We want to sell a robotic pool cleaner to owners of private pools up to 12 m long, because our dealers lose that sale to others. It runs on the end of a floating cable and has to clean the floor, the walls and the waterline, working sideways along the waterline too. Pools go down to 5 m, at up to 34 °C and 4 ppm chlorine, and it will sit in the sun between runs. Reckon on 40,000 a year. I'd like parts and labour to stay near 170 euros without the poolside supply.

It should travel at 12 m/min or faster, pump 15 m³/h and hold at least 3 litres of debris. The owner empties it from above without tools, and changes worn brushes with at most a screwdriver. Keep it under 12 kg dry without the cable, and within 500 mm long, 450 wide and 550 high with any handle up. People will haul it out with water still in it, so the handle must take 200 N. They'll pull on the cable as well, so that must take 200 N too. A 12 mm test finger mustn't reach the pump, even with the machine open for emptying.

It has to run from our poolside supply: 24 V DC, 150 W for the robot, through our 13 mm two-core floating cable, 18 m long, which comes with its sealed plug moulded on. Electrics to IP68 at 5 m. We're a plastics moulder with an assembly hall. Our toolroom won't build a tool with more than two slides, and the line works by hand with screwdrivers, so no machined housings and no long glue cures.

**Design reasoning**

**What the pool asks for**

- Depth: 5 m of water is 0.5 bar on every sealed space.
- Flow: 15 m³/h is 4.2 l/s. I allow 0.05 bar for filter and ducts, so the water needs 0.0042 × 5,000 = 21 W.
- Power: pump and drive together stay under 150 W.
- Lifting: 200 N is 10 kg of robot with about 10 litres still inside. The cable takes the same.
- Cost: 170 euros points to one drive motor, few metal pieces and moulded plastic for the rest.

**1. Two filters with the motors between them**

The sealed motor box stands in the middle and a filter cartridge at each end. Each cartridge has two upright mesh panels. Room inside is about 4.4 litres, and the four panels open about 0.15 m² between their ribs, so water crosses the mesh at 0.0042 / 0.15 = 0.028 m/s. One cartridge of double thickness would hold as much, but with two panels it would have half the mesh and put the motors off centre.

The flooded hull is itself the suction chamber. Water enters two 150 × 24 mm floor inlets, passes outward through the panels and leaves through the deck. This saves ducts from each cartridge, but every leak bypasses the filters. Lid seams are therefore 0.4 mm and the deck laps under the lids. Rubber flaps hold the debris when the pump stops.

**2. One gearmotor for both tracks**

A motor per side would steer. Two like the one chosen would draw 2 × 48 W beside the pump's 96 W, or 192 W. Smaller ones would fit the supply but still double the seals, bridges and brackets. One gearmotor drives the near track, and the two roller tubes and the middle brush's tube carry the drive to the far track. The robot cannot steer itself on the floor.

- The 14-tooth pulley turns at 60 rpm, the 18-tooth roller wheels at 47 rpm. On 94 mm rollers that is 13.8 m/min.
- Rated torque is 4 N m. With a quarter of the dry weight hanging above the waterline, and the rest weighing about 4.5 N in the water, climbing takes (25 + 4.5) N × 0.047 m × 14/18 = 1.1 N m. The rest is for brushes, seals and debris.
- The track pull is 4 / 0.025 = 160 N. On the pulley's 16 mm journal in a 7.5 mm long HDPE bush that is at most 1.3 MPa at rated torque.

The track is TPU, moulded 973 mm long and stretched to 986, so it needs no tensioner. Its preload is about 55 N. Above roughly 2 × 55 × 0.025 = 2.7 N m the slack run loses its tension. A rib in the side cover, 1 mm over the lugs, then keeps the 3 mm teeth in the pulley.

**3. Brushes that carry and scrub**

Foam rings and soft brushes of 47 mm radius carry the robot; the track lugs clear a flat floor by 6.7 mm. A middle brush runs off the track through seven-tooth pinions at 120 rpm. Its edge moves at 20 m/min, 1.5 times the travel speed, so it scrubs. The roller brushes are slit through a dovetail key and peel off with the roller in place.

**4. Pump and grip on the wall**

An axial impeller, 62 mm in a 64 mm duct, blows upward through the deck. The pump motor gives 0.25 N m at 2,800 rpm, or 73 W, so the pump needs 21 / 73 = 29 % efficiency. The grille opens about 2,100 mm². At full flow the jet leaves at 2 m/s and pushes with 4.2 × 2 = 8 N. The robot should weigh about 6 N in water, an estimate, so the foam must grip well to climb.

The largest circle that passes the grille is 9.5 mm. With the lids open, six vanes and four rings in the duct's mouth keep fingers out. Two rings would leave 11.4 mm, which stops a 12 mm finger but not its tapered tip, and the blades start 6 mm behind. Four leave slots of 4.8 mm. They cost some flow: about 2,160 mm² stays open, little more than in the grille. A sleeve under the inner ring covers the turning shaft down to 1 mm above its seal's boss.

**5. A dry box with two shafts through it**

Box and lid are PP-GF30, with a 3 mm O-ring squeezed by a fifth and 14 screws. The 4 mm ceiling spans 80 mm: 0.5 × 0.05 × 80² / 4² = 10 MPa at 5 m. A magnetic coupling would avoid rubbing seals but adds magnets and a second rotor, so each shaft gets two lip seals with grease between them. They wear. The pump's flange lies in thermal paste on the ceiling, which the flow washes, to help shed its 23 W of loss. It can hardly shed all of it: through 4 mm of PP-GF30 at about 0.3 W/m K, the flange's 0.004 m² would need 23 × 0.004 / (0.3 × 0.004) = 77 K. The box's temperature, with the gearmotor's loss added, has to be worked out before release, and the ceiling given a metal plate if it runs too hot.

The gearmotor hangs on a stamped steel bracket. A loose 10 mm stainless hex pin joins its shaft to the pulley, so the whole unit slides 17 mm off the pin and lifts out.

**6. A handle that floats, lifts and steers**

Two sealed floats in the handle tilt the robot at the waterline. Each handle end sits in one of three latched places, 17 mm apart. Opposite places set the handle 6.6° askew, which should make the robot creep sideways without a second motor.

Each arm hangs on two tongues of the bridge, each 18 mm high and long: 50 N × 18 / (2.6 × 18² / 6) = 6 MPa. At the grip's ends, counting only the channel under the cradles and with the load at the tongues' tips, bending is 100 N × 136 / 540 = 25 MPa. A hand at one end of the grip makes it 32 MPa; ASA yields at about 45 MPa.

The gearmotor makes one side heavy. A foam block on that side and a 215 g stainless plate on the other level the robot in water.

**7. Cable, board and leads**

The sealed plug meets an M20 socket on the box. A two-piece ribbed clamp takes the 200 N into the box past the plug, and a soft sleeve guards the bend at the deck. A swivel in the cable lets out twist. The board hangs from the box's ceiling with three unlike plugs, so no lead fits the wrong socket. The pump has a 6.3 A fuse, and drive and logic a 3 A fuse.

**Making**

At 40,000 a year moulds pay for nearly everything, and no tool has more than two slides: the chassis and the handle bridge need both, one at each end.

- ASA, which stands the sun, for side walls, covers, deck, lids, handle and floats. ABS for the chassis, pump duct, latch housings and roller plugs. All need draft and even walls.
- Acetal for wheels, pinions, pins and latches; HDPE for bushes and slot rollers; PP for guards and cartridges.
- PP-GF30 for motor box, lid, impeller and cable clamp.
- TPU tracks and bend relief, TPE brushes, pressed EPDM flaps and drain valves.
- PVC tubes extruded and sawn; foam rings sliced; trim float foamed in its mould.
- Filter mesh die-cut from polyester cloth, with the panels' PP frames moulded over it; control board made to our layout.
- Bracket and trim weight stamped; hex pin turned from bar; springs wound from stainless wire.
- Bought: motors, seals, O-ring, connectors, swivel and screws.

**Assembly and service**

1. Press seals into the motor box; fit socket, motors and board; plug in the leads; close the lid. Fit duct and impeller.
2. Fit drain valves and side walls to the chassis, with bushes, handle pins and latches in place.
3. Lower the motor unit, slide it 17 mm into the side wall, and screw it down. Fit plug and clamp.
4. Close the two deck pieces round the bend relief; hook the deck in and fix it with one screw.
5. Drop in the cartridges; fit lids and guards.
6. With the robot on its back, lay in rollers and middle brush. Fit wheels, trim, hex pin and pulleys, stretch on the tracks, and screw on the covers.
7. Weld the floats ultrasonically, build the handle and fit it. This needs a welder beside the screwdrivers. The only glue is thread locker on five screws, which sets while the line goes on.

To empty a cartridge, swing the handle aside, slide the lid's latch, open the lid, lift the cartridge out and unhook its cap.

**Check**

- Size: met, 439 × 406 × 483 mm; about 414 wide with the handle askew.
- Mass: to be weighed; about 10 kg dry is an estimate.
- Speed: to be tested. It is 13.8 m/min at the motor's rated speed, but the voltage drop in 18 m of cable and the squeezed foam rings take some of that.
- Flow of 15 m³/h: to be tested.
- Debris: met, 4.4 litres, emptied without tools.
- Brushes: met. Roller brushes peel off by hand; the middle brush needs the side covers and tracks off.
- Handle, 200 N: met by calculation at the bridge; whole handle to be tested. A brim-full hull weighs more, so it should drain while it is raised. A quick haul won't wait for that, so the handle has to be tested above the brim-full robot's weight, and thickened if it yields.
- Cable, 200 N: to be tested at the clamp and at the swivel, which still needs a rating for that pull.
- IP68 at 5 m: to be tested, float welds included. The shaft seals' life has to be found too, and an interval set for changing them.
- Sun, chlorine and 34 °C: to be tested, above all the PP guards and acetal latches, which lie in the sun and need UV-stabilised grades, the acetal wheels and pins, which chlorine can attack, and the 304 springs, which should become 316.
- Test finger: met by calculation. The standard finger's tip is a wedge of 37° with its edge rounded to 2 mm radius. It fills a 4.8 mm slot when it is 2 + (2.4 - 2.11) / 0.335 = 2.9 mm through, and the blades start 6 mm behind the slots. From above, its whole taper is 20 mm long and the impeller lies 24 mm under the grille.
- Power: met, 96 + 48 = 144 W at rated load and at most 150 W for moments. A drive allowed 3.3 A would bring it to 96 + 79 = 175 W, and a pump allowed 6.4 A as it starts would take 6.4 A × 24 V = 154 W alone. The board therefore holds the robot's whole current to 150 / 24 = 6.25 A: the pump starts first, and beside its 4 A the drive then gets at most 2.25 A, still above its rated 2 A. Slowing the pump instead would cost grip on a wall.
- Wall grip under water, sideways travel and floor coverage: to be tested. The first needs a friction of 6 / 8 = 0.75. The last two stay open with one drive motor: if the robot leaves strips uncleaned or won't creep sideways, it needs two smaller gearmotors, one per side, in place of the one, as a second beside it would overload the supply.
- Grip at the waterline: missed by the figures. 25 N out of the water and 4.5 N in it, on 8 N of push, need a friction of 29.5 / 8 = 3.7. The robot may rise only as far as its upper brushes need to reach the waterline, and the pump must push harder without falling below 15 m³/h or taking the robot over 150 W; both have to be worked out from the weighed robot. The model that follows has neither yet, and both hold up its release.
- Cost: not costed, so the 170 euros aren't shown; parts and labour have to be priced before release. One gearmotor, no tensioner or encoder, and moulded structure serve it.

design.py (build123d, millimetres) builds the pieces and their assembly, and ends with product, the parts list, where each made piece names the folder of its shop programs. Its other words: bodies: what moves as one, the first standing still; joins: how the copies of a body hold; joints: a tree, each at 0 in the pose drawn; after: joints that move first; holds_by: the pair that keeps a setting, or hand, or load; couples: gears, screws, belts and cables; rolls: how it runs on the floor; springs: their two ends; cables: drawn only; order: each copy with the way it comes from, and how far; show: about six seconds of the product at work; along: threaded on before the wire is fixed; limbs: a latch, tab or flap that bends as part of its piece; yearly: how many are made in a year; spec: the ratings, loads, sizes and flows of such a product; turn: leaves its place by turning; drives: what moves each axis. Part 1 of 3:

FILE: design.py
"""Cable-fed, tracked pool cleaner with twin filter cartridges and a float handle.

x is travel, y across, z up. Side pieces are built lying down: X along the robot, Y up, Z outward from the side wall's face.
"""
import functools
import math

from build123d import *


# ---- Mouldings and screws
WALL, THIN = 3, 2.5
DRAFT, FINE = 1, 0.6  # on walls; on ribs, bosses and deep cores
SEAM = 0.4  # between a lid and its neighbours; the hull is the pump's suction chamber
PILOT = {2.9: 2.3, 3.5: 2.8, 4.2: 3.4}  # thread-forming screws
CLEAR = {2.9: 3.2, 3.5: 3.9, 4.2: 4.6}
BOSS = {2.9: 6.5, 3.5: 8, 4.2: 9}
ADD, CUT, COMMON = Mode.ADD, Mode.SUBTRACT, Mode.INTERSECT
TURNS = [Location(), Rot(0, 0, 180)]  # the near side and the far side; the rear half and the front half

# ---- Running gear
ROLLER_X, ROLLER_R = 172.5, 47  # it stands on brushes and foam rings; the track lugs ride just clear of a flat floor
PULLEY_Z = 153
GUIDE_X, GUIDE_Z, GUIDE_R = 68, 130, 23
TRACK_TEETH, ROLLER_TEETH, PULLEY_TEETH, PINION_TEETH = 88, 18, 14, 7
TOOTH_PITCH = 11.2  # of the stretched track; an outer lug stands on every second tooth
BELT, LUG_H, LUG_W, TOOTH_H, TOOTH_W = 4, 6.2, 6.5, 3, 4.6
TRACK_SHORT = 1.7  # the track is drawn at its free length, 973, this far inside each wheel; stretched on to 986, it pulls with 55 N
TRACK_IN, TRACK_OUT = 4.5, 24.5
SHOE_HALF, SHOE_OUT, SHOE_THICK = 15, 12.5, 2.2  # keeps the track in mesh with the brush pinion
ROLLER_PITCH_R, PULLEY_PITCH_R, PINION_PITCH_R = (n * TOOTH_PITCH / math.tau for n in (ROLLER_TEETH, PULLEY_TEETH, PINION_TEETH))
SCRUB_Z = ROLLER_R - ROLLER_PITCH_R + PINION_PITCH_R  # the middle brush's axis
SCRUB_R = SCRUB_Z - 0.5  # it meets the floor as the foam rings give, and carries no weight
WEB_IN, WEB_OUT, HUB_END = 24.8, 27.5, 1.8
JOURNAL, BUSH_BORE, BUSH_D, BUSH_FLANGE, BUSH_DEEP, BUSH_SEAT = 16, 16.3, 20, 25, 6, 4.2
HUB_ACROSS, HUB_LONG, STUB = 13, 30, 9
SPLINE_ROOT, SPLINE_TIP, SPLINE_WIDE, SPLINE_LAND = 5, 7.6, 3.4, 5
DRIVE_HEX, HEX_PIN_LONG, HEX_PIN_OUT, HEX_PIN_END, HEX_PIN_ROOM, HEX_LAND = 10, 38, 14, 9.6, 2.5, 7
TUBE_D, TUBE_WALL, TUBE_KEYS, TUBE_HALF, RIDGE_D = 50, 2.5, 6, 148, 13
KEY_MOUTH, KEY_FLOOR, KEY_DEEP, BRUSH_SLIT = 4.4, 6, 1.8, 1.6  # dovetail keyways
BRUSH_LONG, BRUSH_FINS, RING_WIDE, RING_BORE = 30.5, 16, 26, 48
SCRUB_ACROSS, SCRUB_HALF, SCRUB_LONG, SCRUB_FINS = 19, 154, 36, 8

# ---- Side wall and side cover
SIDE_Y, RIM_DEEP, POD_DEEP = 162, 15, 8.5
SIDE_FOOT, POD_TOP = 13, 251
SIDE_WALL = [(192, SIDE_FOOT, 25), (192, 72, 18), (156, 78, 8), (147, 91.5, 4), (131.5, 92.5, 9), (128, 109, 30), (121.5, 134, 60), (104.5, 161.5, 60),
             (89, 177.5, 6), (59.5, 178.5, 7), (58, POD_TOP, 17)]
PIVOT_Z, SLOT_HALF, SLOT_WIDE = 221, 51, 16
RIBBED = [(54, 232.5, 1.5), (54, 247, 12)]
POD_RIBS = [25.5, 31, 36.5, 42, 47.5]
TAB_X, TAB_Z = 22.5, 195
COVER_SCREWS = [(135, 54), (GUIDE_X, GUIDE_Z)]
CHASSIS_SCREWS = [(46, 21.5), (108, 21.5), (130, 85.5)]
POST_DS, POST_TOP, POST_SEAT, PILOT_DEEP = (9.6, 11), 33, 2, 14.5
TRIM_POSTS, TRIM_SEAT = [(70, 62)], 26  # a float on the gearmotor's side and a weight on the other level the robot in water
TRIM_FLOAT, TRIM_FLOAT_THICK = [(118, 44, 6), (118, 74, 6), (50, 85, 10), (30, 106, 8)], 34
TRIM_LONG, TRIM_WIDE, TRIM_THICK, TRIM_HOLE = 170, 40, 4, 5  # the weight
COVER_EDGE, COVER_FACE = 27, 41
COVER_RIM = [(212, 20, 28), (212, 79, 30), (114, 91, 28), (102, 159, 27), (0, 197, 45)]
COVER_FLAT = [(195, 41, 9), (195, 59.5, 9), (94, 73, 43), (82, 144, 14), (0, 174, 30)]
COVER_SLOTS, COVER_SLOT_Z = [37, 110], 27.5

# ---- Hull: lids, guards, deck
DECK_TOP, DECK_R, DECK_HALF, DECK_END = 277.5, 810, 44, 146.5
HULL_BACK = 40
HULL = [(85, 176, 165, 9), (118, 180.5, 164, 9), (145, 184.5, 163.2, 8.5), (172, 182, 162.4, 7.5), (197, 172, 161.2, 6.5), (230, 156.5, 157.5, 5.5),
        (257, 145.5, 150.5, 5), (286, 133, 139, 5)]  # height, nose, half width, squareness
HULL_RAYS = [0, 20, 36, 46, 66, 90]  # from the cheek round to the nose
BUMPER_Z, BUMPER_PROUD = [150, 178, 202, 196, 177, 171], [0.8, 0.8, 0.8, 1.5, 4, 4.5]
HOOD_Z, HOOD_PROUD = [196, 204, 212, 210, 198, 194], [0, 0, 0, 2.5, 3, 3]
CROWN = [(36, 276.6), (71, 273.5), (90, 270), (111, 265), (130, 262), (150, 260), (175, 256)]
GUARD_TOP, GUARD_FULL = 117.7, 138
LID_EDGE, LID_PULL = GUARD_TOP + SEAM, 35  # the lid leaves its mould 35 degrees above the horizontal
CHEEK = [(166.5, LID_EDGE), (148, 93.7)]  # the edge that runs down beside the guard
HINGE_X, HINGE_Z, HINGE_PIN, HINGE_LUGS, LID_OPEN = 179.5, 108, 6, (-48, -22, 22, 48), 90
DIP_Z, DIP_SLOPE, DIP_HALF, DIP_FAN = 271.5, 3.5, 36, 20  # the crown dips round the latch, between two creases that fan out
LEDGE_X, LEDGE_HALF, LEDGE_DROP = 49, 138, 3.5  # the deck laps under each lid
LAND_Z, CATCH_BACK, CATCH_FRONT, CATCH_HALF, CATCH_TRAVEL, CATCH_DEEP = 266, 61, 92, 27, 5, 3.6
CATCH_SCREWS = [(72, -15), (72, 15)]
CATCH_SEAT, CATCH_SPRING, CATCH_COIL, BOLT_FLOOR = 82, 22, 6, LAND_Z - 9.5
GUARD = [(152, 88), (152, GUARD_TOP), (183.3, GUARD_TOP, 6.5), (186.3, 104.3, 8), (199, 96), (193.5, 91)]
GUARD_END = [(152, 88), (152, 95.5), (171, 102.5, 25), (187, 99, 8), (195.5, 95.5), (188, 85.5)]
GUARD_SCREWS = [(163, -105), (163, 0), (163, 105)]
GRILLE = [(7, 20, range(0, 360, 45)), (22, 26.5, range(30, 360, 60)), (28.5, 32, range(0, 360, 60))]  # each ring of slots, and its spokes
SCOOP = [(35.5, -42, 12), (DECK_HALF + 0.6, -52), (DECK_HALF + 0.6, 52), (35.5, 42, 12)]
CABLE_Y, CABLE_D, DECK_SCREW_Y = 60, 13, -55
DECK_JOINT, DECK_JOINT_Z, DECK_FOOT = [(-26, 50), (26, 50)], 262, 245.5

# ---- Handle
ARM_HALF, ARM_IN, ARM_OUT, ARM_PAD_TOP, ARM_SCREW_Z = 18, 14, 38, 300, 389
CRADLE = [(ARM_HALF, 396.5, 8), (86.7, 460, 23), (58, 478)]
CRADLE_SEAT = [(51.9, 468.4), (68.1, 458.3, 11.7), (15.8, 410, 10)]
FLOAT = [(15.6, 410.4, 9.6), (67.5, 458.2, 11.3), (0, 500.4, 97)]
GRIP_HALF, GRIP_TOP, KEEL_Z, FLOAT_SEAM = 55, 410, 380, 164
BRIDGE_HALF, FLOAT_OUT = SIDE_Y + ARM_IN, SIDE_Y + ARM_OUT - 0.5
TONGUE_X, TONGUE_HALF, TONGUE_LONG, TONGUE_PLAY = 14, 9, 18, 0.15  # the bridge's two tongues in each arm's socket
HANDLE_STEP, HANDLE_SWING, HANDLE_ASIDE, LATCH_TRAVEL = 17, 80, 60, 7.5
PIN_D, PIN_HEAD, PIN_SEAT, TRUNNION_END = 10, 21, 20, 1
LATCH_HALF, LATCH_BACK, LATCH_FOOT, BUTTON_HALF, BUTTON_Z = 31, -16.4, 207, 17, (244, 253)
HANDLE_SKEW = round(math.degrees(math.asin(HANDLE_STEP / (SIDE_Y + LATCH_BACK + WALL / 2))), 1)  # with its ends in opposite notches
HOUSING_BACK, HOUSING_WALL, LATCH_SPRING_AT = -18.2, 2, -13.5
WELD_STEP, WELD_DEEP, WELD_TRAVEL = 1.2, 2.2, 0.4  # the floats' ultrasonic seam
LINER, LINER_SCREWS = 5, [(0, 265), (0, 340)]
HOUSING_SCREWS, LATCH_SPRING, LATCH_COIL, SPRING_WIRE = [(-40, 202), (40, 202)], 27, 8, 0.7

# ---- Chassis and filter cartridges
CHASSIS_HALF, FLOOR_Z, TUNNEL_Z, LEDGE_Z, SHELF_Z = SIDE_Y - WALL, 16, 59, 87, 98
FILTER_X, FILTER_FOOT, FILTER_TOP, FILTER_HALF, FILTER_WIDE = 87, 30, 230, 132, 30
GROOVE_WIDE, GROOVE_DEEP, JAMB = 5.5, 6.5, 8  # each panel slides down two grooves; the sizes hold at their foot
HOOK_LONG, HOOK_HALF, HOOK_BARB, TURRET_Y, TURRET_TOP = 22, 7, 1.2, 80, 262
INLET_Y, INLET_LONG, INLET_WIDE, SPIGOT_TOP, FLAP_Z = -40, 150, 24, 44, 62
FLAP_THICK, FLAP_HINGE, FLAP_HOLE, FLAP_ROOT, FLAP_OPEN = 1.5, 0.85, 3, -8, 60
FLAP_STUDS = [(FLAP_ROOT - 4, INLET_Y + y) for y in (-63, -21, 21, 63)]
DRAIN_X, DRAIN_Y, DRAIN_D = 78, 78, 70
PANEL_HIGH, PANEL_PLAY, PANEL_WEB, MESH, MESH_Z = 197, 0.2, 8.5, 0.5, 2

# ---- Motor unit
BOX_X, BOX_Y, BOX_FAR, BOX_WALL, BOX_RIM, BOX_TOP, BOX_FLANGE = 44, 141.5, 108, 4, 112, 190, 11  # it holds little air, so the robot sinks
BOX_CEILING, BOX_MIDDLE, BOX_PITCH = BOX_TOP - BOX_WALL, (BOX_FAR - BOX_Y) / 2, 53
BOX_SCREWS = [(s * (BOX_X + 6.5), BOX_MIDDLE + k * BOX_PITCH) for s in (-1, 1) for k in range(-2, 3)] + [(x, y) for x in (-27, 27) for y in (-BOX_Y - 6.5, BOX_FAR + 6.5)]
BOX_FEET, FOOT_Z, WELL_Z = [(x, y) for x in (-22, 22) for y in (-80, 80)], 104, 91
BOX_SLIDE = 17  # this far off its hex pin, it lifts out between the side walls
CORD = 3  # the box's O-ring, squeezed by a fifth
PUMP_D, PUMP_LONG, PUMP_SHAFT, PUMP_NOSE, PUMP_PILOT = 70, 92, 8, 6, 24
PUMP_FACE = BOX_CEILING  # its flange lies in thermal paste on the ceiling, which the pump's flow washes
SEAL_WIDE, SEAL_LEAD = 7, 1  # each shaft has two lip seals, with grease between them
PUMP_SEAL, PUMP_SEAT, DRIVE_SEAL, DRIVE_SEAT, DRIVE_BOSS = 22, BOX_TOP + 2.5, 26, BOX_Y - 1.5, 33.5
PUMP_BRUSHES = (38, 60)  # reach and angle of the two holders
PUMP_EARS = [(x, y) for x in (-30, 30) for y in (-30, 30)]
IMPELLER_Z, IMPELLER_HIGH, IMPELLER_D, BLADES, BLADE_SWEEP = 228, 22, 62, 4, 70
BLADE_FOOT, BLADE_RISE, IMPELLER_SEAT, PUMP_FLAT = 4, 13, 10, 2.5
DUCT_BORE, DUCT_MOUTH, DUCT_TOP, DUCT_FOOT, DUCT_RINGS = 64, 220, 258, 203, (6.5, 13.1, 19.7, 26.3)
DUCT_LEGS = [(x, y) for x in (-24, 24) for y in (-40, 40)]
GEAR_D, GEAR_LONG, GEAR_FACE, GEAR_PCD, GEAR_SHAFT, GEAR_NOSE, GEAR_PILOT = 56, 92, -129.5, 44, 15, 25.5, 22
SADDLE_Y = -62  # box and lid cradle the gearmotor's tail here
BRACKET, BRACKET_Z, BRACKET_HALF, BRACKET_EAR, BRACKET_FOOT = 3, 162, 38.5, 10, -28
BRACKET_SCREWS = [(x, y) for x in (-33.5, 33.5) for y in (GEAR_FACE + 10, GEAR_FACE + 32)]
BOARD_X, BOARD_LONG, BOARD_Y, BOARD_Z, BOARD_THICK, BOARD_CORNER = 74, 66, 70, 160, 1.6, 6  # it hangs from the ceiling, face down
SOCKETS = [(-16, -26), (0, -26), (16, -26)]  # pump (Mini-Fit Jr), supply (JST VH) and drive (Micro-Fit): no plug fits another's socket
POLES, POLE_HOLES, PLUG_TOPS, DRIVE_PEGS = (2.75, 1.98, 1.5), (1.4, 1.7, 1.02), (22.8, 16.5, 17.4), [(4.5, -1.96)]
SOCKET_POLES, PLUG_TOP = (-3, 3), 42  # the cable's socket and plug
BOARD_HOLES = [(x, y) for x in (-31, 31) for y in (-27, 27)]
CLAMP_Z, CLAMP_FLANGE, CLAMP_BITE, CLAMP_FOOT, CLAMP_SCREW = (236, 255), 3.5, 0.9, (22, 203), (12.5, 248)  # the cable clamp


# ---- Sketches and features that the mouldings share
def both(half):
    """A symmetric list of corners from its right half."""
    return [*half, *[(-p[0], *p[1:]) for p in half[::-1] if p[0]]]


def pair(spots):
    return [(s * x, y) for x, y in spots for s in (-1, 1)]


def rect(x0, x1, y0, y1, r=0):
    return [(x0, y0, r), (x1, y0, r), (x1, y1, r), (x0, y1, r)]


def polar(r, degrees):
    return r * math.cos(math.radians(degrees)), r * math.sin(math.radians(degrees))


def polygon(across, sides=6):
    """A regular polygon round a circle of that diameter, with a corner on +X."""
    return [polar(across / 2 / math.cos(math.pi / sides), 360 * k / sides) for k in range(sides)]


def lean(length, draft=FINE):
    return abs(length) * math.tan(math.radians(draft))


def corners(points):
    """Each corner with its radius and the directions in and out."""
    spots = [Vector(*p[:2]) for p in points]
    for k, p in enumerate(points):
        yield spots[k], p[2] if len(p) > 2 else 0, (spots[k] - spots[k - 1]).normalized(), (spots[(k + 1) % len(spots)] - spots[k]).normalized()


def inset(points, d):
    """The same corners, d further in."""
    way = math.copysign(1, sum(p.cross(out).Z * math.dist(points[k][:2], points[(k + 1) % len(points)][:2]) for k, (p, _, _, out) in enumerate(corners(points))))
    moved = []
    for p, r, a, b in corners(points):
        q = p + Vector(-a.Y - b.Y, a.X + b.X) * (way * d / (1 + a.dot(b)))
        moved.append((q.X, q.Y, max(r - math.copysign(1, a.cross(b).Z) * way * d, 0.3) if r else 0))
    return moved


def outline(points, z=0, on=Plane.XY):
    """A sketch through corners (x, y) or (x, y, radius)."""
    bends = []
    for p, r, a, b in corners(points):
        half = math.acos(max(-1, min(1, a.dot(b)))) / 2
        bends.append((p - a * r * math.tan(half), p + (b - a).normalized() * r * (1 / math.cos(half) - 1), p + b * r * math.tan(half)) if r else (p,))
    edges = []
    for bend, following in zip(bends, bends[1:] + bends[:1]):
        if len(bend) > 1:
            edges.append(Edge.make_three_point_arc(*bend))
        edges.append(Edge.make_line(bend[-1], following[0]))
    return on.offset(z).from_local_coords(Face(Wire(edges)))


def stack(*levels, on=Plane.XY):
    """A ruled loft through (corners, z)."""
    return Solid.make_loft([outline(points, z, on).outer_wire() for points, z in levels], ruled=True)


def prism(points, z0, z1, draft=DRAFT, on=Plane.XY):
    """The corners at z0, drawn to z1 and narrowing by the draft."""
    return stack((points, z0), (inset(points, lean(z1 - z0, draft)), z1), on=on) if draft else Solid.extrude(outline(points, z0, on), on.z_dir * (z1 - z0))


def pad(points, z0, z1, draft=DRAFT, on=Plane.XY, mode=ADD):
    add(prism(points, z0, z1, draft, on), mode=mode)


def pocket(points, z0, z1, draft=DRAFT, on=Plane.XY):
    pad(points, z0, z1, draft, on, CUT)


def pegs(d, z0, z1, spots=((0, 0),), draft=FINE, on=Plane.XY):
    """Round posts, d across at z0, narrowing toward z1."""
    planes = [Plane(on.from_local_coords((x, y, z0)), x_dir=on.x_dir, z_dir=on.z_dir * (z1 - z0)) for x, y in spots]
    return [Solid.make_cone(d / 2, d / 2 - lean(z1 - z0, draft), abs(z1 - z0), p) if draft else Solid.make_cylinder(d / 2, abs(z1 - z0), p) for p in planes]


def bosses(d, z0, z1, spots=((0, 0),), draft=FINE, on=Plane.XY):
    add(pegs(d, z0, z1, spots, draft, on))


def holes(d, z0, z1, spots=((0, 0),), draft=0, on=Plane.XY):
    add(pegs(d, z0, z1, spots, draft, on), mode=CUT)


def pilots(size, mouth, floor, spots=((0, 0),), on=Plane.XY):
    """Holes for thread-forming screws, at their size halfway down."""
    holes(PILOT[size] + lean(floor - mouth), mouth, floor, spots, FINE, on)


def turned(points, mode=ADD):
    """Corners (radius, z), revolved about Z."""
    revolve(outline(points, on=Plane.XZ), Axis.Z, mode=mode)


def rib(a, b, thick):
    """The corners of a rib from a to b."""
    a, b = Vector(a), Vector(b)
    side = Vector(a.Y - b.Y, b.X - a.X).normalized() * (thick / 2)
    return [(p.X + s * side.X, p.Y + s * side.Y) for p, s in ((a, -1), (b, -1), (b, 1), (a, 1))]


def between(table, values, at):
    """A value read from a table, on straight lines."""
    k = max(i for i in range(len(table) - 1) if table[i] <= at or i == 0)
    return values[k] + (values[k + 1] - values[k]) * (at - table[k]) / (table[k + 1] - table[k])


# ---- Side wall and side cover
def arc_rib(spot, r0, r1, half, z0, z1):
    """The top of a drafted ring about a spot, `half` degrees to each side."""
    fan = [spot, *[tuple(Vector(spot) + Vector(polar(2 * r1, 90 + a * half)))[:2] for a in (-1, -0.5, 0, 0.5, 1)]]
    return (pegs(2 * r1, z0, z1, [spot])[0] - pegs(2 * r0 + 2 * lean(z1 - z0), z1, z0, [spot])[0]) & prism([(spot[0], spot[1] + 1), *fan[1:]], z0, z1, FINE)


def make_side_wall():
    shape, slot = both(SIDE_WALL), rect(-SLOT_HALF, SLOT_HALF, PIVOT_Z - SLOT_WIDE / 2, PIVOT_Z + SLOT_WIDE / 2, SLOT_WIDE / 2 - 0.1)
    low_axles, posts = [*pair([(ROLLER_X, ROLLER_R)]), (0, SCRUB_Z)], pair(COVER_SCREWS)
    axles = [*low_axles, (0, PULLEY_Z)]
    with BuildPart() as wall:
        pad(shape, 0, -RIM_DEEP, FINE)
        pocket(inset(shape, THIN), -RIM_DEEP, -WALL, FINE)
        pocket(rect(-220, 220, 0, 104), -RIM_DEEP - 1, -WALL)  # the rim runs along the lids only
        pad(inset(slot, -THIN), -1, -POD_DEEP)
        pad(inset(both(RIBBED), -THIN), -1, -POD_DEEP)
        pad(rect(-BUTTON_HALF - 3, BUTTON_HALF + 3, 231, BUTTON_Z[1], 1), 0, -POD_DEEP)  # frame of the handle button
        pad(rect(-BUTTON_HALF - 2.7, BUTTON_HALF + 2.7, 240.6, BUTTON_Z[1] - 0.3, 0.7), -POD_DEEP, -RIM_DEEP)
        pocket(rect(-BUTTON_HALF - 1, BUTTON_HALF + 1, 231.4, 234.2), -POD_DEEP, -THIN)
        for s in (-1, 1):
            pocket([(s * x, *rest) for x, *rest in [(BUTTON_HALF + 3.2, RIBBED[0][1]), *RIBBED, (BUTTON_HALF + 3.2, RIBBED[1][1])]], 0, THIN - POD_DEEP)
        add([prism(rect(x - 1, x + 1, 231.5, 248.5 - 4 * (abs(x) > 45)), -POD_DEEP + 1, -0.8) for r in POD_RIBS for x in (-r, r)])
        pocket(rect(-BUTTON_HALF - 0.5, BUTTON_HALF + 0.5, BUTTON_Z[0] - LATCH_TRAVEL - 0.3, 260), 0, -RIM_DEEP - 1)
        pocket(slot, 0, THIN - POD_DEEP, FINE)
        pocket(rect(-LATCH_HALF, LATCH_HALF, PIVOT_Z - SLOT_WIDE / 2 + 0.1, PIVOT_Z + SLOT_WIDE / 2 - 0.1), THIN - POD_DEEP, -POD_DEEP, 0)
        add([prism(rect(x - 3, x + 3, TAB_Z - 2.2, TAB_Z + 2.2), 0, -WALL) for x in (-TAB_X, TAB_X)], mode=CUT)
        bosses(BOSS[3.5], -1, HOUSING_BACK, HOUSING_SCREWS)
        pilots(3.5, HOUSING_BACK, -4, HOUSING_SCREWS)
        pad(rect(-1, 1, LATCH_FOOT - LATCH_SPRING + 1, LATCH_FOOT - LATCH_TRAVEL - 1), -1, LATCH_SPRING_AT + LATCH_COIL / 2 + 0.4)  # guides the latch's spring
        bosses(BUSH_D + 5.5, -1, -BUSH_SEAT, axles)  # seats of the bushes, each with a key
        holes(BUSH_D, 0, -BUSH_SEAT, axles)
        add([prism(rect(x + BUSH_D / 2 + 0.6, x + BUSH_D / 2 + 2.6, z - 2.3, z + 2.3), -1, 1.1) for x, z in axles])
        add([arc_rib(spot, 11.1, 12.6, 75, -BUSH_SEAT, -10) for spot in low_axles])  # the brushes lie in these until their wheels go in
        add(pegs(DRIVE_BOSS + 4.6, -1, -10, [(0, PULLEY_Z)])[0] - pegs(DRIVE_BOSS + 0.3, -10, -1, [(0, PULLEY_Z)])[0])  # centres the motor unit's seal boss
        shoe = ROLLER_R - ROLLER_PITCH_R - BELT / 2 - 0.4
        pad(rect(-SHOE_HALF - 2, SHOE_HALF + 2, shoe - SHOE_THICK - 0.3, SIDE_FOOT + 1), 0, -WALL)
        pad(both([(SHOE_HALF, shoe - SHOE_THICK), (SHOE_HALF, shoe - 1.2), (SHOE_HALF - 5, shoe)]), -1, SHOE_OUT, FINE)  # the shoe under the brush pinion's teeth
        for x in (-31, 31):  # ledges that the deck lies on
            pad(rect(x - 10, x + 10, DECK_FOOT - 2.7, DECK_FOOT - 0.1), 1 - POD_DEEP, -RIM_DEEP - 4, FINE)
        for d, spot in zip(POST_DS, COVER_SCREWS):  # the upper two carry the guide wheels
            bosses(d, 0, POST_TOP, pair([spot]))
        bosses(POST_DS[1] + 5, 0, HUB_END - 0.3, pair(COVER_SCREWS[1:]))
        holes(6.2, -WALL, POST_TOP - 15, posts, FINE)
        pilots(4.2, POST_TOP, POST_TOP - 15, posts)
        bosses(BOSS[4.2] + 0.4, 0, TRIM_SEAT, pair(TRIM_POSTS))
        add([prism(rect(x - 1, x + 1, z - 9, z + 9), 0, WALL) for x, z in pair(TRIM_POSTS)])
        holes(5.6, -WALL, TRIM_SEAT - 15, pair(TRIM_POSTS), FINE)
        pilots(4.2, TRIM_SEAT, TRIM_SEAT - 15, pair(TRIM_POSTS))
        holes(CLEAR[4.2], 0, -WALL, pair(CHASSIS_SCREWS))
        for x in (-15, 15):  # the air leaves the chassis's tunnel here
            pocket(rect(x - 10, x + 10, TUNNEL_Z - 6, TUNNEL_Z, 2), 0, -WALL)
        for x0, x1 in ((-100, -54), (54, 100)):  # ledges that the chassis stands on
            pad(rect(x0, x1, SIDE_FOOT + 0.3, FLOOR_Z - 0.1), -1, -7, FINE)
    return wall.part


def cover_body(wall, start):
    rim, flat = inset(both(COVER_RIM), wall), inset(both(COVER_FLAT), wall / 5)
    return stack((inset(rim, -lean(COVER_EDGE - start, DRAFT)), start), (inset(rim, 0.1), COVER_EDGE + 4 - wall / 3), (inset(rim, 1.2), COVER_EDGE + 6.3 - wall / 2),
                 (inset(rim, 3.6 - wall / 4), COVER_EDGE + 8 - wall * 0.85), (flat, COVER_FACE - wall))


def make_side_cover():
    screws, stubs, inner = pair(COVER_SCREWS), [*pair([(ROLLER_X, ROLLER_R)]), (0, PULLEY_Z)], COVER_FACE - THIN
    lugs = PULLEY_PITCH_R + BELT / 2 + LUG_H
    with BuildPart() as cover:
        add(cover_body(0, 0.3))
        add(cover_body(THIN, -1), mode=CUT)
        pocket(both([(230, 0), (230, 103), (100, 113)]), -1, WEB_OUT + 0.4)  # the deep rim hoods the upper wheels only
        pocket(rect(-6, 6, 185, 200), -1, 3)  # lets the air out of the hood
        add(arc_rib((0, PULLEY_Z), lugs + 1, lugs + 3, 55, COVER_FACE, 16) & cover_body(1, 0))  # keeps the track from riding up the pulley's teeth
        bosses(15, inner + 1, POST_TOP - POST_SEAT, screws)
        for d, spot in zip(POST_DS, COVER_SCREWS):  # these cups centre it on the posts
            holes(d - 2 * lean(POST_TOP) + 0.2, POST_TOP - POST_SEAT, POST_TOP, pair([spot]), FINE)
        holes(10.2, COVER_FACE, POST_TOP + THIN, screws, DRAFT)
        holes(CLEAR[4.2], POST_TOP, COVER_FACE, screws)
        bosses(13, inner + 0.5, WEB_OUT + 0.4, stubs)  # outer bearings of roller wheels and centre pulley
        bosses(STUB, WEB_OUT + 1, WEB_OUT - 7.5, stubs)
        bosses(STUB - 2 * lean(8.5), WEB_OUT - 7.5, WEB_OUT - 9, stubs, 28)
        holes(5, WEB_OUT - 9, inner, stubs, FINE)
        bosses(4.4, inner - 1.8, WEB_IN + 0.4, [(0, SCRUB_Z + 5)])  # keeps the pinion in
        add([prism(rect(x - 5.5, x + 5.5, COVER_SLOT_Z - 1.3, COVER_SLOT_Z + 1.3), COVER_FACE, 30) for s in COVER_SLOTS for x in (-s, s)], mode=CUT)
        for x in (-ROLLER_X, ROLLER_X):  # drain notches under the roller wheels
            pocket(rect(x - 18, x + 18, 10, 26, 3), COVER_FACE, COVER_EDGE - 1)
    return cover.part


def make_trim_float():  # closed-cell foam, pushed on its posts
    with BuildPart() as block:
        pad(both(TRIM_FLOAT), WALL, WALL + TRIM_FLOAT_THICK)
        holes(BOSS[4.2], WALL, WALL + TRIM_FLOAT_THICK, pair(TRIM_POSTS), FINE)
    return block.part


def make_trim_weight():
    middle = TRIM_POSTS[0][1]
    with BuildPart() as plate:
        pad(rect(-TRIM_LONG / 2, TRIM_LONG / 2, middle - TRIM_WIDE / 2, middle + TRIM_WIDE / 2), 0, TRIM_THICK, 0)
        holes(TRIM_HOLE, 0, TRIM_THICK, pair(TRIM_POSTS))
    return plate.part


# ---- Filter lid, its latch, and the guard under it
def hull_spot(ray, z, out):
    """The point of the lid's skin on that ray from the cheek and at that height, `out` proud of the plain hull."""
    heights = [row[0] for row in HULL]
    read = lambda i, at: sum(between(heights, [row[i] for row in HULL], at + d) for d in (-10, -5, 0, 5, 10)) / 5
    long, wide = (read(i, z) + out * math.hypot(1, read(i, z + 0.5) - read(i, z - 0.5)) for i in (1, 2))
    v, u = polar(1, abs(ray))
    low, high = 0.9, 1.5
    for _ in range(30):
        r = (low + high) / 2
        low, high = (r, high) if (r * u) ** read(3, z) + (r * abs(v)) ** 2.4 < 1 else (low, r)
    return HULL_BACK + (long - HULL_BACK) * r * u, wide * r * v, z


def hull_line(heights, proud, wall):
    """One line round the lid, from cheek to cheek."""
    rays = [7.5 * k for k in range(25)]
    spots = [hull_spot(a, between(HULL_RAYS, heights, min(a, 180 - a)), between(HULL_RAYS, proud, min(a, 180 - a)) - wall) for a in rays]
    return Edge.make_spline([(x - wall * (a in (0, 180)), y, z) for a, (x, y, z) in zip(rays, spots)], parameters=list(range(25)))


def lid_body(wall):
    """Bumper, waist and hood, with a step between each two, under the crown."""
    none, foot, head = [0] * 6, [HULL[0][0] - wall] * 6, [HULL[-1][0]] * 6
    bumper, hood = [z - wall * 0.8 for z in BUMPER_Z], [z + wall * 0.1 for z in HOOD_Z]
    waist, brim = [z + 1 + p / 2 for z, p in zip(bumper, BUMPER_PROUD)], [z + 7 for z in hood]
    bands = [(foot, bumper, BUMPER_PROUD, BUMPER_PROUD, 6), (bumper, waist, BUMPER_PROUD, none, 1), (waist, hood, none, none, 3),
             (hood, brim, none, HOOD_PROUD, 1), (brim, head, HOOD_PROUD, HOOD_PROUD, 6)]
    mix = lambda a, b, t: [p + (q - p) * t for p, q in zip(a, b)]
    skin = [Shell.make_loft([Wire([hull_line(mix(z0, z1, k / n), mix(p0, p1, k / n), wall)]) for k in range(n + 1)]).faces()[0] for z0, z1, p0, p1, n in bands]
    ends = [hull_line(foot, BUMPER_PROUD, wall), hull_line(head, HOOD_PROUD, wall)]
    shut = [Edge.make_line(e @ 0, e @ 1) for e in ends]
    back = [e for f in skin for e in f.edges() if e.center().X < HULL_BACK + 1]
    body = Solid(Shell([*skin, *[Face(Wire(two)) for two in zip(ends, shut)], Face(Wire(back + shut))])).fix()
    crowns = []
    for y in (-180, -90, 0, 90, 180):
        top = [(x, y, z - wall - y * y / (2 * DECK_R)) for x, z in CROWN]
        crowns.append(Wire([Edge.make_spline(top), *Wire.make_polygon([top[-1], (200, y, 220), (200, y, 70), (CROWN[0][0], y, 70), top[0]], close=False).edges()]))
    body = (body & Solid.make_loft(crowns)).solid()
    brow = [e for e in body.edges() if e.bounding_box().min.Z > 240 and e.length > 400]
    return body.fillet(7 - wall, brow)


def crown_dip(drop):
    """All that lies over the dip in the lid's crown, lowered by drop."""
    floor = Plane((DECK_HALF, 0, DIP_Z - drop), x_dir=(0, 1, 0), z_dir=(math.sin(math.radians(DIP_SLOPE)), 0, math.cos(math.radians(DIP_SLOPE))))
    return prism(both([(DIP_HALF + lean(90, DIP_FAN), -90), (DIP_HALF - lean(12, DIP_FAN), 12)]), 0, 9, -78, floor)


@functools.cache
def lid_shell():
    recess = rect(CATCH_BACK - 0.6, 125, -CATCH_HALF - 0.6, CATCH_HALF + 0.6, 3)
    across = Plane.XZ
    slope = lambda x, z, rise: Plane((x, 0, z), x_dir=(0, 1, 0), z_dir=(polar(1, rise)[0], 0, polar(1, rise)[1]))
    pull = slope(HINGE_X, HINGE_Z, LID_PULL)
    neck = [(HINGE_X + 1.8, HINGE_Z - 4.2), (HINGE_X + 4.4, HINGE_Z - 1.4), (183.2, LID_EDGE + 0.5), (185.3, 136), (185.3, 145), (169, LID_EDGE - 2), (HINGE_X - 3.2, HINGE_Z - 4.2)]
    with BuildPart() as room:
        add(lid_body(WALL))
        add(crown_dip(WALL), mode=CUT)
        pocket(inset(recess, -WALL), LAND_Z - WALL, 285, -8)
    with BuildPart() as lid:
        add(lid_body(0))
        add(crown_dip(0), mode=CUT)
        pocket(recess, LAND_Z, 285, -8)
        add(room.part, mode=CUT)
        pocket(inset(both(SIDE_WALL), -SEAM), -200, 200, 0, across)
        pocket([(0, 60), (210, 60), (210, LID_EDGE), *CHEEK, (DECK_HALF + SEAM, CHEEK[1][1]), (DECK_HALF + SEAM, 300), (0, 300)], -200, 200, 0, across)
        for x, y in CATCH_SCREWS:  # the latch's posts run in these; they open along the pull
            back = pull.to_local_coords(Vector(x - 3.6, y, LAND_Z))
            slot = prism(rect(y - 3.7, y + 3.7, back.Y - 16, back.Y + 0.1), back.Z - 7, back.Z + 14, FINE, pull)
            add(slot & prism(rect(0, x + 3.6 + CATCH_TRAVEL, -30, 30), LAND_Z - WALL - 0.5, LAND_Z + 0.5, 0), mode=CUT)
        seat = [(CATCH_SEAT, LAND_Z - 2), (CATCH_SEAT, BOLT_FLOOR + 0.5), (CATCH_SEAT + 1.5, BOLT_FLOOR + 0.5), (CATCH_SEAT + 12.5, LAND_Z - 2)]
        add(prism(seat, -3, 3, 0, across) & prism(rect(-2.2, 2.2, 150, 220), 30, -20, DRAFT, pull))  # the latch spring's seat
        for y in HINGE_LUGS:
            add(prism(neck, -60, 60, 0, across) & prism(rect(y - 2.15, y + 2.15, -20, 50), 35, -15, FINE, pull))
            pocket(rect(y - 2.6, y + 2.6, -4, 0), 6, 0, DRAFT, slope(182.7, LID_EDGE, LID_PULL + 2))  # these bevels free the lower edge
        for s in (-1, 1):
            pocket([(s * 130, 0.2), (s * 170, 0.2), (s * 170, -12), (s * 83, -12)], 0, 30, 0, slope(*CHEEK[0], LID_PULL + 2))
    return lid.part


def lid_pins():
    return [pin for y in HINGE_LUGS for pin in pegs(HINGE_PIN, y + math.copysign(1.2, y), y + math.copysign(9.5, y), [(HINGE_X, HINGE_Z)], 0, Plane.XZ)]


def make_filter_lid():
    with BuildPart() as lid:
        add([lid_shell(), *lid_pins()])
    return lid.part


def make_lid_latch():
    shape = [(CATCH_BACK, -CATCH_HALF, 2), (CATCH_FRONT, -CATCH_HALF, 9), (CATCH_FRONT, CATCH_HALF, 9), (CATCH_BACK, CATCH_HALF, 2)]
    with BuildPart() as latch:
        pad(shape, LAND_Z + 0.15, LAND_Z + 8)
        pocket([(CATCH_BACK - 1, 280), (CATCH_BACK - 1, LAND_Z + 6.5), (CATCH_FRONT + 1, LAND_Z + 4.8), (CATCH_FRONT + 1, 280)], -30, 30, 0, Plane.XZ)
        pocket(inset([(CATCH_BACK - 10, *p[1:]) if p[0] == CATCH_BACK else p for p in shape], 2), LAND_Z + 7, LAND_Z + 2.2, 20)  # the thumb's dish, open toward the deck
        bosses(BOSS[2.9] + 0.3, LAND_Z + 1, BOLT_FLOOR, CATCH_SCREWS)
        pilots(2.9, BOLT_FLOOR, LAND_Z + 0.2, CATCH_SCREWS)
    return latch.part


def make_latch_bolt():
    top, back = LAND_Z - WALL - 0.25, CATCH_SEAT - CATCH_SPRING
    tray = rect(back - 2, CATCH_FRONT + 2, -22, 22, 3)
    with BuildPart() as bolt:
        pad(tray, top, BOLT_FLOOR - 2)
        pocket(inset(tray, 2), top, BOLT_FLOOR)
        pocket([(CATCH_SEAT + 4, top + 1), (CATCH_SEAT + 4, top), (CATCH_FRONT + 12, BOLT_FLOOR + 1), (CATCH_FRONT + 12, top + 1)], -30, 30, 0, Plane.XZ)  # follows the lid's crown
        tongue = [(LEDGE_X - CATCH_DEEP, top), (LEDGE_X - CATCH_DEEP, top - 0.9), (LEDGE_X + 0.5, top - 3), (back - 1, top - 3), (back - 1, top)]
        add(prism(tongue, -16, 16, 0, Plane.XZ) & prism(rect(0, back, -15, 15), top, top - 4))
        for y in (-4.2, 4.2):  # the spring lies between these
            pad(rect(back - 1, CATCH_SEAT - 2, y - 0.8, y + 0.8), BOLT_FLOOR - 1, top - 1.5)
        holes(CLEAR[2.9], BOLT_FLOOR, BOLT_FLOOR - 2, CATCH_SCREWS)
    return bolt.part


def guard_loft(wall, half):
    middle, end = (inset(p, wall) for p in (GUARD, GUARD_END))
    if wall:  # the room is open at the back and below
        middle, end = ([(145, 80), (145, p[1][1]), *p[2:4], (p[4][0] - 0.8, p[4][1] + 0.7), (p[4][0] - 0.3, 80)] for p in (middle, end))
    return stack((end, -half), (middle, wall / 3 - GUARD_FULL), (middle, GUARD_FULL - wall / 3), (end, half), on=Plane.XZ)


def guard_body(wall):
    return guard_loft(wall, SIDE_Y - wall) & prism(rect(GUARD[0][0] - 8 * wall, 210, wall - SIDE_Y, SIDE_Y - wall), 79, GUARD_TOP + 1, FINE)


def make_guard():
    cheek = [(x + 0.7, z) for x, z in CHEEK]
    with BuildPart() as guard:
        add(guard_body(0))
        add(guard_body(THIN), mode=CUT)
        bosses(BOSS[3.5], GUARD_TOP - 1, SHELF_Z + WALL, GUARD_SCREWS)
        pilots(3.5, SHELF_Z + WALL, GUARD_TOP - THIN, GUARD_SCREWS)
        over, front = HINGE_Z + HINGE_PIN / 2 + 0.25, HINGE_X + HINGE_PIN / 2 + 0.25
        keeper = [(HINGE_X - 8.2, GUARD_TOP - 1.5), (HINGE_X - 8, over), (front, over, 2.8), (front + 0.2, HINGE_Z - 2.5), (185.3, HINGE_Z - 2.5), (182.5, GUARD_TOP - 3.5), (180, GUARD_TOP - 1.5)]
        for y in HINGE_LUGS:  # slots for the lid's lugs, and keepers over and before their pins
            beside = y + math.copysign(3.6, y)
            add(prism(keeper, -60, 60, 0, Plane.XZ) & prism(rect(160, 190, beside - 1.7, beside + 1.7), GUARD_TOP, SHELF_Z))
            pocket(rect(140, HINGE_X + 9.5, y - 2.4, y + 2.4), GUARD_TOP + 1, HINGE_Z - 4.7, FINE)
        for s in (-1, 1):
            pocket([(140, cheek[0][1]), *cheek, (140, cheek[1][1])], s * 124, s * 170, 0, Plane.XZ)  # the lid's cheek lies here
    return guard.part


# ---- Deck
def dome(drop):
    """All that lies under the deck's crown, lowered by drop."""
    return Solid.make_sphere(DECK_R, Plane((0, 0, DECK_TOP - DECK_R - drop), x_dir=(0, 0, -1), z_dir=(1, 0, 0)))


def deck_body(wall):
    foot = DECK_FOOT - wall
    ends = prism(inset(both([(DECK_END + 0.2, foot - 5), (DECK_END, POD_TOP + 2, 8), (DECK_END - 14, 290)]), wall), -60, 60, 0, Plane.YZ)
    body = (dome(wall) & ends & prism(rect(wall - DECK_HALF - 0.4, DECK_HALF + 0.4 - wall, -170, 170), foot, 280)).solid()
    body = body.fillet(7 - wall, [e for e in body.edges() if e.bounding_box().min.Z > POD_TOP + 7 and e.bounding_box().size.X > 60])
    thin = min(wall, THIN)
    ledges = dome(LEDGE_DROP + thin) & prism(inset(rect(-LEDGE_X - 0.2, LEDGE_X + 0.2, -LEDGE_HALF, LEDGE_HALF), thin), foot, 280, FINE)
    return body + (ledges - [turn * crown_dip(WALL + 0.3 + thin) for turn in TURNS] - prism(rect(wall - DECK_HALF + 2, DECK_HALF - 2 - wall, -170, 170), foot - 1, 281, 0))


@functools.cache
def deck_shell():
    scoops = [SCOOP, [(-x, *rest) for x, *rest in SCOOP]]
    frames = [rect(-BUTTON_HALF - 3, BUTTON_HALF + 3, s * (DECK_END - 7), s * 160) for s in (-1, 1)]
    dents = [*[(shape, LAND_Z, WALL) for shape in scoops], *[(shape, BUTTON_Z[1] + 2.5, 2) for shape in frames]]  # finger room at each latch and button
    with BuildPart() as room:
        add(deck_body(WALL))
        add([prism(inset(shape, -THIN), z - floor, 285, -4) for shape, z, floor in dents], mode=CUT)
    with BuildPart() as deck:
        add(deck_body(0))
        add([prism(shape, z, 285, -4) for shape, z, _ in dents], mode=CUT)
        add(room.part, mode=CUT)
        skirt = both([(DECK_END - 5.5, 230), (DECK_END - 6, POD_TOP + 2), (60, LAND_Z - WALL)])
        pocket(skirt, -60, 60, 0, Plane.YZ)
        for s in (-1, 1):
            pocket(rect(-BUTTON_HALF - 3.3, BUTTON_HALF + 3.3, s * DECK_END - 6.5, s * DECK_END + 6.5), 240, BUTTON_Z[1] + 0.5)  # for the button's housing
        for x in (-30, 30):  # the far end hooks under the side wall's rim; one screw holds the near end
            pad(rect(x - 8, x + 8, DECK_END - 2, DECK_END + 5), DECK_FOOT, POD_TOP - 3.1)
        holes(CABLE_D + 6.3, 280, 270, [(0, CABLE_Y)], DRAFT)
    return deck.part


def make_deck():
    r = GRILLE[-1][1] + 0.3
    with BuildPart() as slots:
        for r0, r1, spokes in GRILLE:
            turned([(r0 - 0.15, 280), (r0, 271), (r1 - 0.1, 271), (r1 + 0.05, 280)])
            add([prism(rib(polar(r0 - 1, a), polar(r1 + 1, a), 2.2), 269, 281) for a in spokes], mode=CUT)
    with BuildPart() as deck:
        add(deck_shell())
        pocket(rect(-60, 60, CABLE_Y - 0.1, 170), 280, 240, FINE)
        turned([(r, DECK_TOP - 2), (r + 0.2, DUCT_TOP), (r + 2.3, DUCT_TOP), (r + 2.5, DECK_TOP - 2)])  # collar
        add(slots.part, mode=CUT)
        for s in (-1, 1):  # the air leaves the hull by these
            pocket(rect(-1.2, 1.2, s * (r - 1), s * (r + 4)), DUCT_TOP, DECK_TOP - 4.5)
        add(pegs(22, DECK_TOP, DECK_TOP - 5, [(0, DECK_SCREW_Y)])[0] - dome(0.4), mode=CUT)  # the ring round the screw
        bosses(12.5, DECK_TOP - 3.5, DECK_JOINT_Z + 3, [(0, DECK_SCREW_Y)])
        holes(7.6, DECK_TOP, DECK_JOINT_Z + 3 + THIN, [(0, DECK_SCREW_Y)], DRAFT)
        holes(CLEAR[3.5], DECK_TOP, DECK_JOINT_Z, [(0, DECK_SCREW_Y)])
        bosses(BOSS[2.9], DECK_TOP - 3.5, DECK_JOINT_Z, DECK_JOINT)
        pilots(2.9, DECK_JOINT_Z, DECK_JOINT_Z + 10, DECK_JOINT)
    return deck.part


def make_deck_end():
    with BuildPart() as end:
        add(deck_shell())
        pocket(rect(-60, 60, -170, CABLE_Y + 0.2), 280, 240, FINE)
        for x, y in DECK_JOINT:  # lugs under the deck
            pad(rect(x - 6.5, x + 6.5, y - 5, CABLE_Y + 3.2), DECK_TOP - 4, DECK_JOINT_Z - THIN)
        pocket(rect(-34, 34, 0, CABLE_Y + 0.2), 280, DECK_JOINT_Z, FINE)
        holes(CLEAR[2.9], DECK_JOINT_Z, DECK_JOINT_Z - THIN, DECK_JOINT)
    return end.part


def make_bend_relief():
    r, neck = CABLE_D / 2, CABLE_D / 2 + 2.9
    with BuildPart() as relief:
        turned([(r, -7.5), (13, -7.5), (13, -4.3), (neck, -4.3), (neck, 0.3), (15.5, 0.3), (15.5, 5.5, 3.5), (11.3, 8.5, 4), (10.5, 39, 3), (r, 39)])
        pocket(rect(0, 20, -0.6, 0.6), -8, 40, 0)  # it opens at this slit to go round the cable
    return relief.part


# ---- Handle
def arm_outline(stem, wall, chamfer_by):
    """The Y-shaped arm, `wall` in from its skin, its stem narrowed by the chamfer."""
    half, foot = ARM_HALF - stem, PIVOT_Z - ARM_HALF + stem
    shape = both([(half, foot, half - 0.3), (half, CRADLE[0][1] - stem * 0.92, 8), *CRADLE[1:], *CRADLE_SEAT])
    return inset(shape, wall + chamfer_by)


def arm_body(wall):
    rise = lean(ARM_OUT - ARM_IN)
    body = stack((arm_outline(0, wall, -rise), ARM_IN - wall), (arm_outline(0, wall, 0), ARM_OUT - 4 - wall / 2), (arm_outline(4.5, wall / 2, 1.5), ARM_OUT - wall))
    pads = [both([(h, PIVOT_Z - h, h - 0.3), (h, ARM_PAD_TOP - 1.3 * (ARM_HALF - h), 5)]) for h in (ARM_HALF - wall - 0.3, ARM_HALF - wall - 0.5, ARM_HALF - wall / 2 - 5.5)]
    return body + stack((pads[0], ARM_OUT - 7 - wall), (pads[1], COVER_FACE - 4 - wall / 2), (pads[2], COVER_FACE - wall))


def make_handle_arm():
    pivot, top, seat = [(0, PIVOT_Z)], [(0, ARM_SCREW_Z)], ARM_IN + 12
    with BuildPart() as arm:
        add(arm_body(0))
        add(arm_body(THIN), mode=CUT)
        for z in (245, 283, 320, 365):
            face = COVER_FACE if z < ARM_PAD_TOP else ARM_OUT
            web = both([(ARM_HALF - 1.2, ARM_IN + LINER), (ARM_HALF - 1.2, face - 4.6), (ARM_HALF - 6.5, face - 1.2)])
            add(prism(web, -400, -200, 0, Plane.XZ) & prism(rect(-20, 20, z - 1.05, z + 1.05), face, ARM_IN, FINE))
        socket = TONGUE_HALF + TONGUE_PLAY - lean(ARM_OUT - ARM_IN)
        with BuildPart():  # two webs take the bridge's tongues between them, and a rib ties the screw's boss to both
            for s, mouth in ((-1, ARM_IN + LINER), (1, ARM_IN + 0.3)):
                pad(rect(-2 * ARM_HALF, 2 * ARM_HALF, ARM_SCREW_Z + s * socket, ARM_SCREW_Z + s * (socket + 2.1)), ARM_OUT, mouth, FINE)
            pad(rect(-1.05, 1.05, ARM_SCREW_Z - socket - 1, ARM_SCREW_Z + socket + 1), ARM_OUT, seat + 0.5, FINE)
            add(arm_body(THIN / 2), mode=COMMON)
        for x, z in LINER_SCREWS:
            bosses(BOSS[2.9], (COVER_FACE if z < ARM_PAD_TOP else ARM_OUT) - 1, ARM_IN + LINER, [(x, z)])
        pilots(2.9, ARM_IN + LINER, ARM_OUT - THIN, LINER_SCREWS)
        pad(rect(-1.05, 1.05, PIVOT_Z - ARM_HALF + 6, 245), COVER_FACE - 1.2, ARM_IN + LINER + 1, FINE)  # braces the trunnion
        bosses(SLOT_WIDE + 0.2, COVER_FACE - 1.5, TRUNNION_END, pivot)  # the trunnion that holds the pin
        holes(10.2, COVER_FACE, PIN_SEAT + THIN, pivot, FINE)
        holes(PIN_D + 0.5, TRUNNION_END, PIN_SEAT, pivot, FINE)
        bosses(15, ARM_OUT - 1.5, seat, top)
        holes(10.2, ARM_OUT, seat + THIN, top, DRAFT)
        holes(CLEAR[4.2], 0, COVER_FACE, pivot + top)
    return arm.part


def make_arm_liner():
    """Closes the arm's channel on the side toward the hull."""
    shape = rect(THIN - ARM_HALF, ARM_HALF - THIN, PIVOT_Z + 10, KEEL_Z - 0.5, 2)
    with BuildPart() as liner:
        pad(shape, ARM_IN + LINER, ARM_IN, FINE)
        pocket(inset(shape, 2), ARM_IN + LINER, ARM_IN + 2)
        bosses(10, ARM_IN + 1, ARM_IN + LINER, LINER_SCREWS)
        holes(6.4, ARM_IN, ARM_IN + LINER - 2, LINER_SCREWS, DRAFT)
        holes(CLEAR[2.9], ARM_IN, ARM_IN + LINER, LINER_SCREWS)
    return liner.part

def cradle_room():
    """The hollow of a cradle, open at the top between its lips."""
    skin = inset(both(CRADLE), 2.7)
    (x, z), lip = skin[2][:2], CRADLE_SEAT[0]
    return both([(17, 399.5, 4), skin[1], (x + 0.6, z - 0.4), (lip[0] + 2.4, lip[1] - 1.4), (lip[0] - 8, lip[1] + 5.1), (lip[0] - 8, 490)])


def cradle_cores():
    """A cradle's hollow, and the seat in its shoulder where the float's inner end lies."""
    seat = inset(both([*CRADLE_SEAT[::-1], (40, 476), (40, 489)]), 0.9)
    return [prism(cradle_room(), BRIDGE_HALF, GRIP_HALF + WALL, 0.55), prism(seat, GRIP_HALF + WALL + 1, GRIP_HALF - 1)]


def over_grip():
    """The room between the two shoulders, which lean apart."""
    foot = GRIP_HALF - 0.6
    return prism([(CRADLE[0][1] - 20, -1), (520, -1), (520, foot + lean(520 - CRADLE[0][1] + 20)), (CRADLE[0][1] - 20, foot)], -120, 120, 0, Plane.YZ)


def bridge_vents():
    """These let the air out of the cored pockets into a cradle's hollow: from the grip, and from under the cradle."""
    return (pegs(5, GRIP_HALF + WALL + 1, GRIP_HALF - 2, pair([(7, GRIP_TOP - WALL - 3)])),
            pegs(6, -CRADLE[0][1] + 1, -CRADLE[0][1] - 4, pair([(8, 86), (8, 145)]), on=Plane.XZ))


def make_handle_bridge():
    up = Plane((0, 0, 0), x_dir=(1, 0, 0), z_dir=(0, 1, 0))
    waist, shoulder = CRADLE[0][1], GRIP_HALF + WALL
    with BuildPart() as half:
        pad(both([(ARM_HALF - 0.4, KEEL_Z), CRADLE[0][:2], *CRADLE[1:], tuple(Vector(CRADLE_SEAT[0]) * 1.5 - Vector(CRADLE[2]) * 0.5)[:2]]), GRIP_HALF - 1, BRIDGE_HALF, 0)
        add(over_grip(), mode=CUT)
        add(cradle_cores(), mode=CUT)
        pad(both([(ARM_HALF - 0.4, KEEL_Z), (ARM_HALF, waist), (ARM_HALF - 0.4, GRIP_TOP, 6)]), 0, GRIP_HALF + 1, 0)
        pad(rect(-1.9, 1.9, waist + 1.2, FLOAT[0][1] + 0.2), shoulder - 0.5, FLOAT_SEAM - 0.3, FINE)
        for y0, y1, roof in ((-GRIP_HALF, GRIP_HALF, GRIP_TOP - WALL), (shoulder, 114, waist), (116, BRIDGE_HALF - WALL, waist)):  # cored from below
            pocket(rect(WALL - ARM_HALF, ARM_HALF - WALL, -y1, -y0, 1.5), KEEL_Z, roof, DRAFT, up)
        add([pin for pins in bridge_vents() for pin in pins], mode=CUT)
        bosses(BOSS[4.2], BRIDGE_HALF - 1, BRIDGE_HALF + 12, [(0, ARM_SCREW_Z)])
        pilots(4.2, BRIDGE_HALF + 12, BRIDGE_HALF - 2.1, [(0, ARM_SCREW_Z)])
        for x in (-TONGUE_X, TONGUE_X):  # tongues in the arm's socket: they carry the lift and keep the corner square
            pad(rect(x - 1.3, x + 1.3, ARM_SCREW_Z - TONGUE_HALF, ARM_SCREW_Z + TONGUE_HALF), BRIDGE_HALF, BRIDGE_HALF + TONGUE_LONG, FINE)
        mirror(about=Plane.XY)
    return half.part


def float_body(deep, wall):
    """Half a float, `wall` in from its skin: open at z = 0, with the thumb scoop at its closed end."""
    levels = [(deep + 1, 10.5), (deep - 12, 9), (deep - 24, 4), (deep - 30, -1)]
    with BuildPart() as body:
        pad(inset(both(FLOAT), wall), 0, deep - wall, FINE)
        if not wall:
            fillet(body.faces().sort_by(Axis.Z)[-1].edges(), 1.2)
        add(Solid.make_loft([outline(inset(both([(11, 483 - d, 7), (11 + 1.05 * (d + 8), 491)]), -wall), z - wall * (k > 0)).outer_wire() for k, (z, d) in enumerate(levels)]), mode=CUT)
    return body.part


def float_cup(deep):
    return float_body(deep, 0) - float_body(deep, THIN)


def make_float():
    deep = FLOAT_SEAM - GRIP_HALF
    with BuildPart() as body:
        add(float_cup(deep))
        pocket(inset(both(FLOAT), WELD_STEP), 0, WELD_DEEP)  # weld step
    return body.part


def make_float_cap():
    shape, deep, middle = both(FLOAT), FLOAT_OUT - FLOAT_SEAM, (0, 455)
    with BuildPart() as tongue:  # its edge is the energy director; drawn before the weld, which melts it and shuts the seam
        add(stack((inset(shape, WELD_STEP + 0.1), 0), (inset(shape, WELD_STEP + 0.15), -WELD_DEEP), (inset(shape, 1.85), -WELD_DEEP - WELD_TRAVEL)))
        add(stack((inset(shape, THIN), 0), (inset(shape, THIN - 0.05), -WELD_DEEP), (inset(shape, 1.95), -WELD_DEEP - WELD_TRAVEL)), mode=CUT)
    with BuildPart() as webs:  # they carry the seam against the water's pressure
        add([prism(rib(middle, tip, 2), deep, 0.5, FINE) for tip in [(0, 500), *pair([(50, 425)])]])
        bosses(3.2, deep, 0.5, [middle])
        add(float_body(deep, 1), mode=COMMON)
    with BuildPart() as cap:
        add(float_cup(deep))
        add([tongue.part, webs.part])
        pad(rect(-1.4, 1.4, 405, 411.5), 0, BRIDGE_HALF - FLOAT_SEAM - WELD_TRAVEL - 0.2)  # this keel lies between the cradle's rib and the arm
        holes(3, deep, deep - 0.4, [(0, 446)], 20)  # the dimple in its face
    return cap.part


def make_handle_pin():
    """Its head is small and domed and its end round, so that it tilts when the handle is set askew."""
    head, r = -POD_DEEP - 0.3, PIN_D / 2
    with BuildPart() as pin:
        turned([(0, LATCH_BACK), (r - 0.05, LATCH_BACK, 1.2), (r, head - THIN), (PIN_HEAD / 2, head - 1.6), (PIN_HEAD / 2, head), (0, head)])  # this end lies in a notch of the latch
        bosses(PIN_D + 0.5, head, PIN_SEAT)
        holes(5, LATCH_BACK, PIN_SEAT - 16, draft=FINE)
        pilots(4.2, PIN_SEAT, PIN_SEAT - 16)
    return pin.part


def make_slot_roller():
    """It turns on the handle's pin and rolls along the side wall's slot, so one end of the handle moves without the other."""
    r, bore, end = SLOT_WIDE / 2 - 0.25, PIN_D / 2 + 0.35, TRUNNION_END - 0.2
    with BuildPart() as roller:
        turned([(bore + lean(POD_DEEP + end), -POD_DEEP), (r - lean(POD_DEEP + end), -POD_DEEP), (r, end), (bore, end)])
    return roller.part


def latch_plate():
    front, notch_top, notch, (low, high) = LATCH_BACK + WALL, PIVOT_Z + 1.8, PIN_D / 2 + 0.5, BUTTON_Z
    with BuildPart() as latch:
        pad(both([(LATCH_HALF, LATCH_FOOT, 2), (LATCH_HALF, 238, 1), (BUTTON_HALF, 238, 1), (BUTTON_HALF, high, 2)]), LATCH_BACK, front, 0)
        pad(rect(-BUTTON_HALF, BUTTON_HALF, low, high, 2), front, -0.5, FINE)  # the button
        pocket(rect(THIN - BUTTON_HALF, BUTTON_HALF - THIN, low + THIN, high - THIN, 0.5), LATCH_BACK, -WALL, FINE)
        pocket(rect(4 - LATCH_HALF, LATCH_HALF - 4, notch_top, 234.5, 0.8), LATCH_BACK, front, 0)
        for x in (-HANDLE_STEP, 0, HANDLE_STEP):
            pocket(rect(x - notch, x + notch, PIVOT_Z - PIN_D / 2 - 0.2, 234, 2), LATCH_BACK, front, 0)
        runners = [rect(s * (HANDLE_STEP + PIN_HEAD / 2 + 0.6), s * (LATCH_HALF - 0.1), LATCH_FOOT + 2.2, 236.8) for s in (-1, 1)]
        for shape in [*runners, rect(-4.4, 4.4, LATCH_FOOT + 0.1, LATCH_FOOT + 2.5)]:  # two runners, which stop the pin's head and leave it room to tilt, and the spring's seat
            pad(shape, front, -POD_DEEP - 0.3)
            pad(shape, LATCH_BACK, HOUSING_BACK + 0.2)
    return latch.part


def make_handle_latch():
    with BuildPart() as latch:
        add(latch_plate())
        bosses(2.6, 0.5 - BUTTON_Z[1], -0.4 - BUTTON_Z[1], [(x, z) for x in range(-12, 13, 6) for z in (-11.5, -5)], 20, Plane.XZ)  # pips for the thumb
    return latch.part
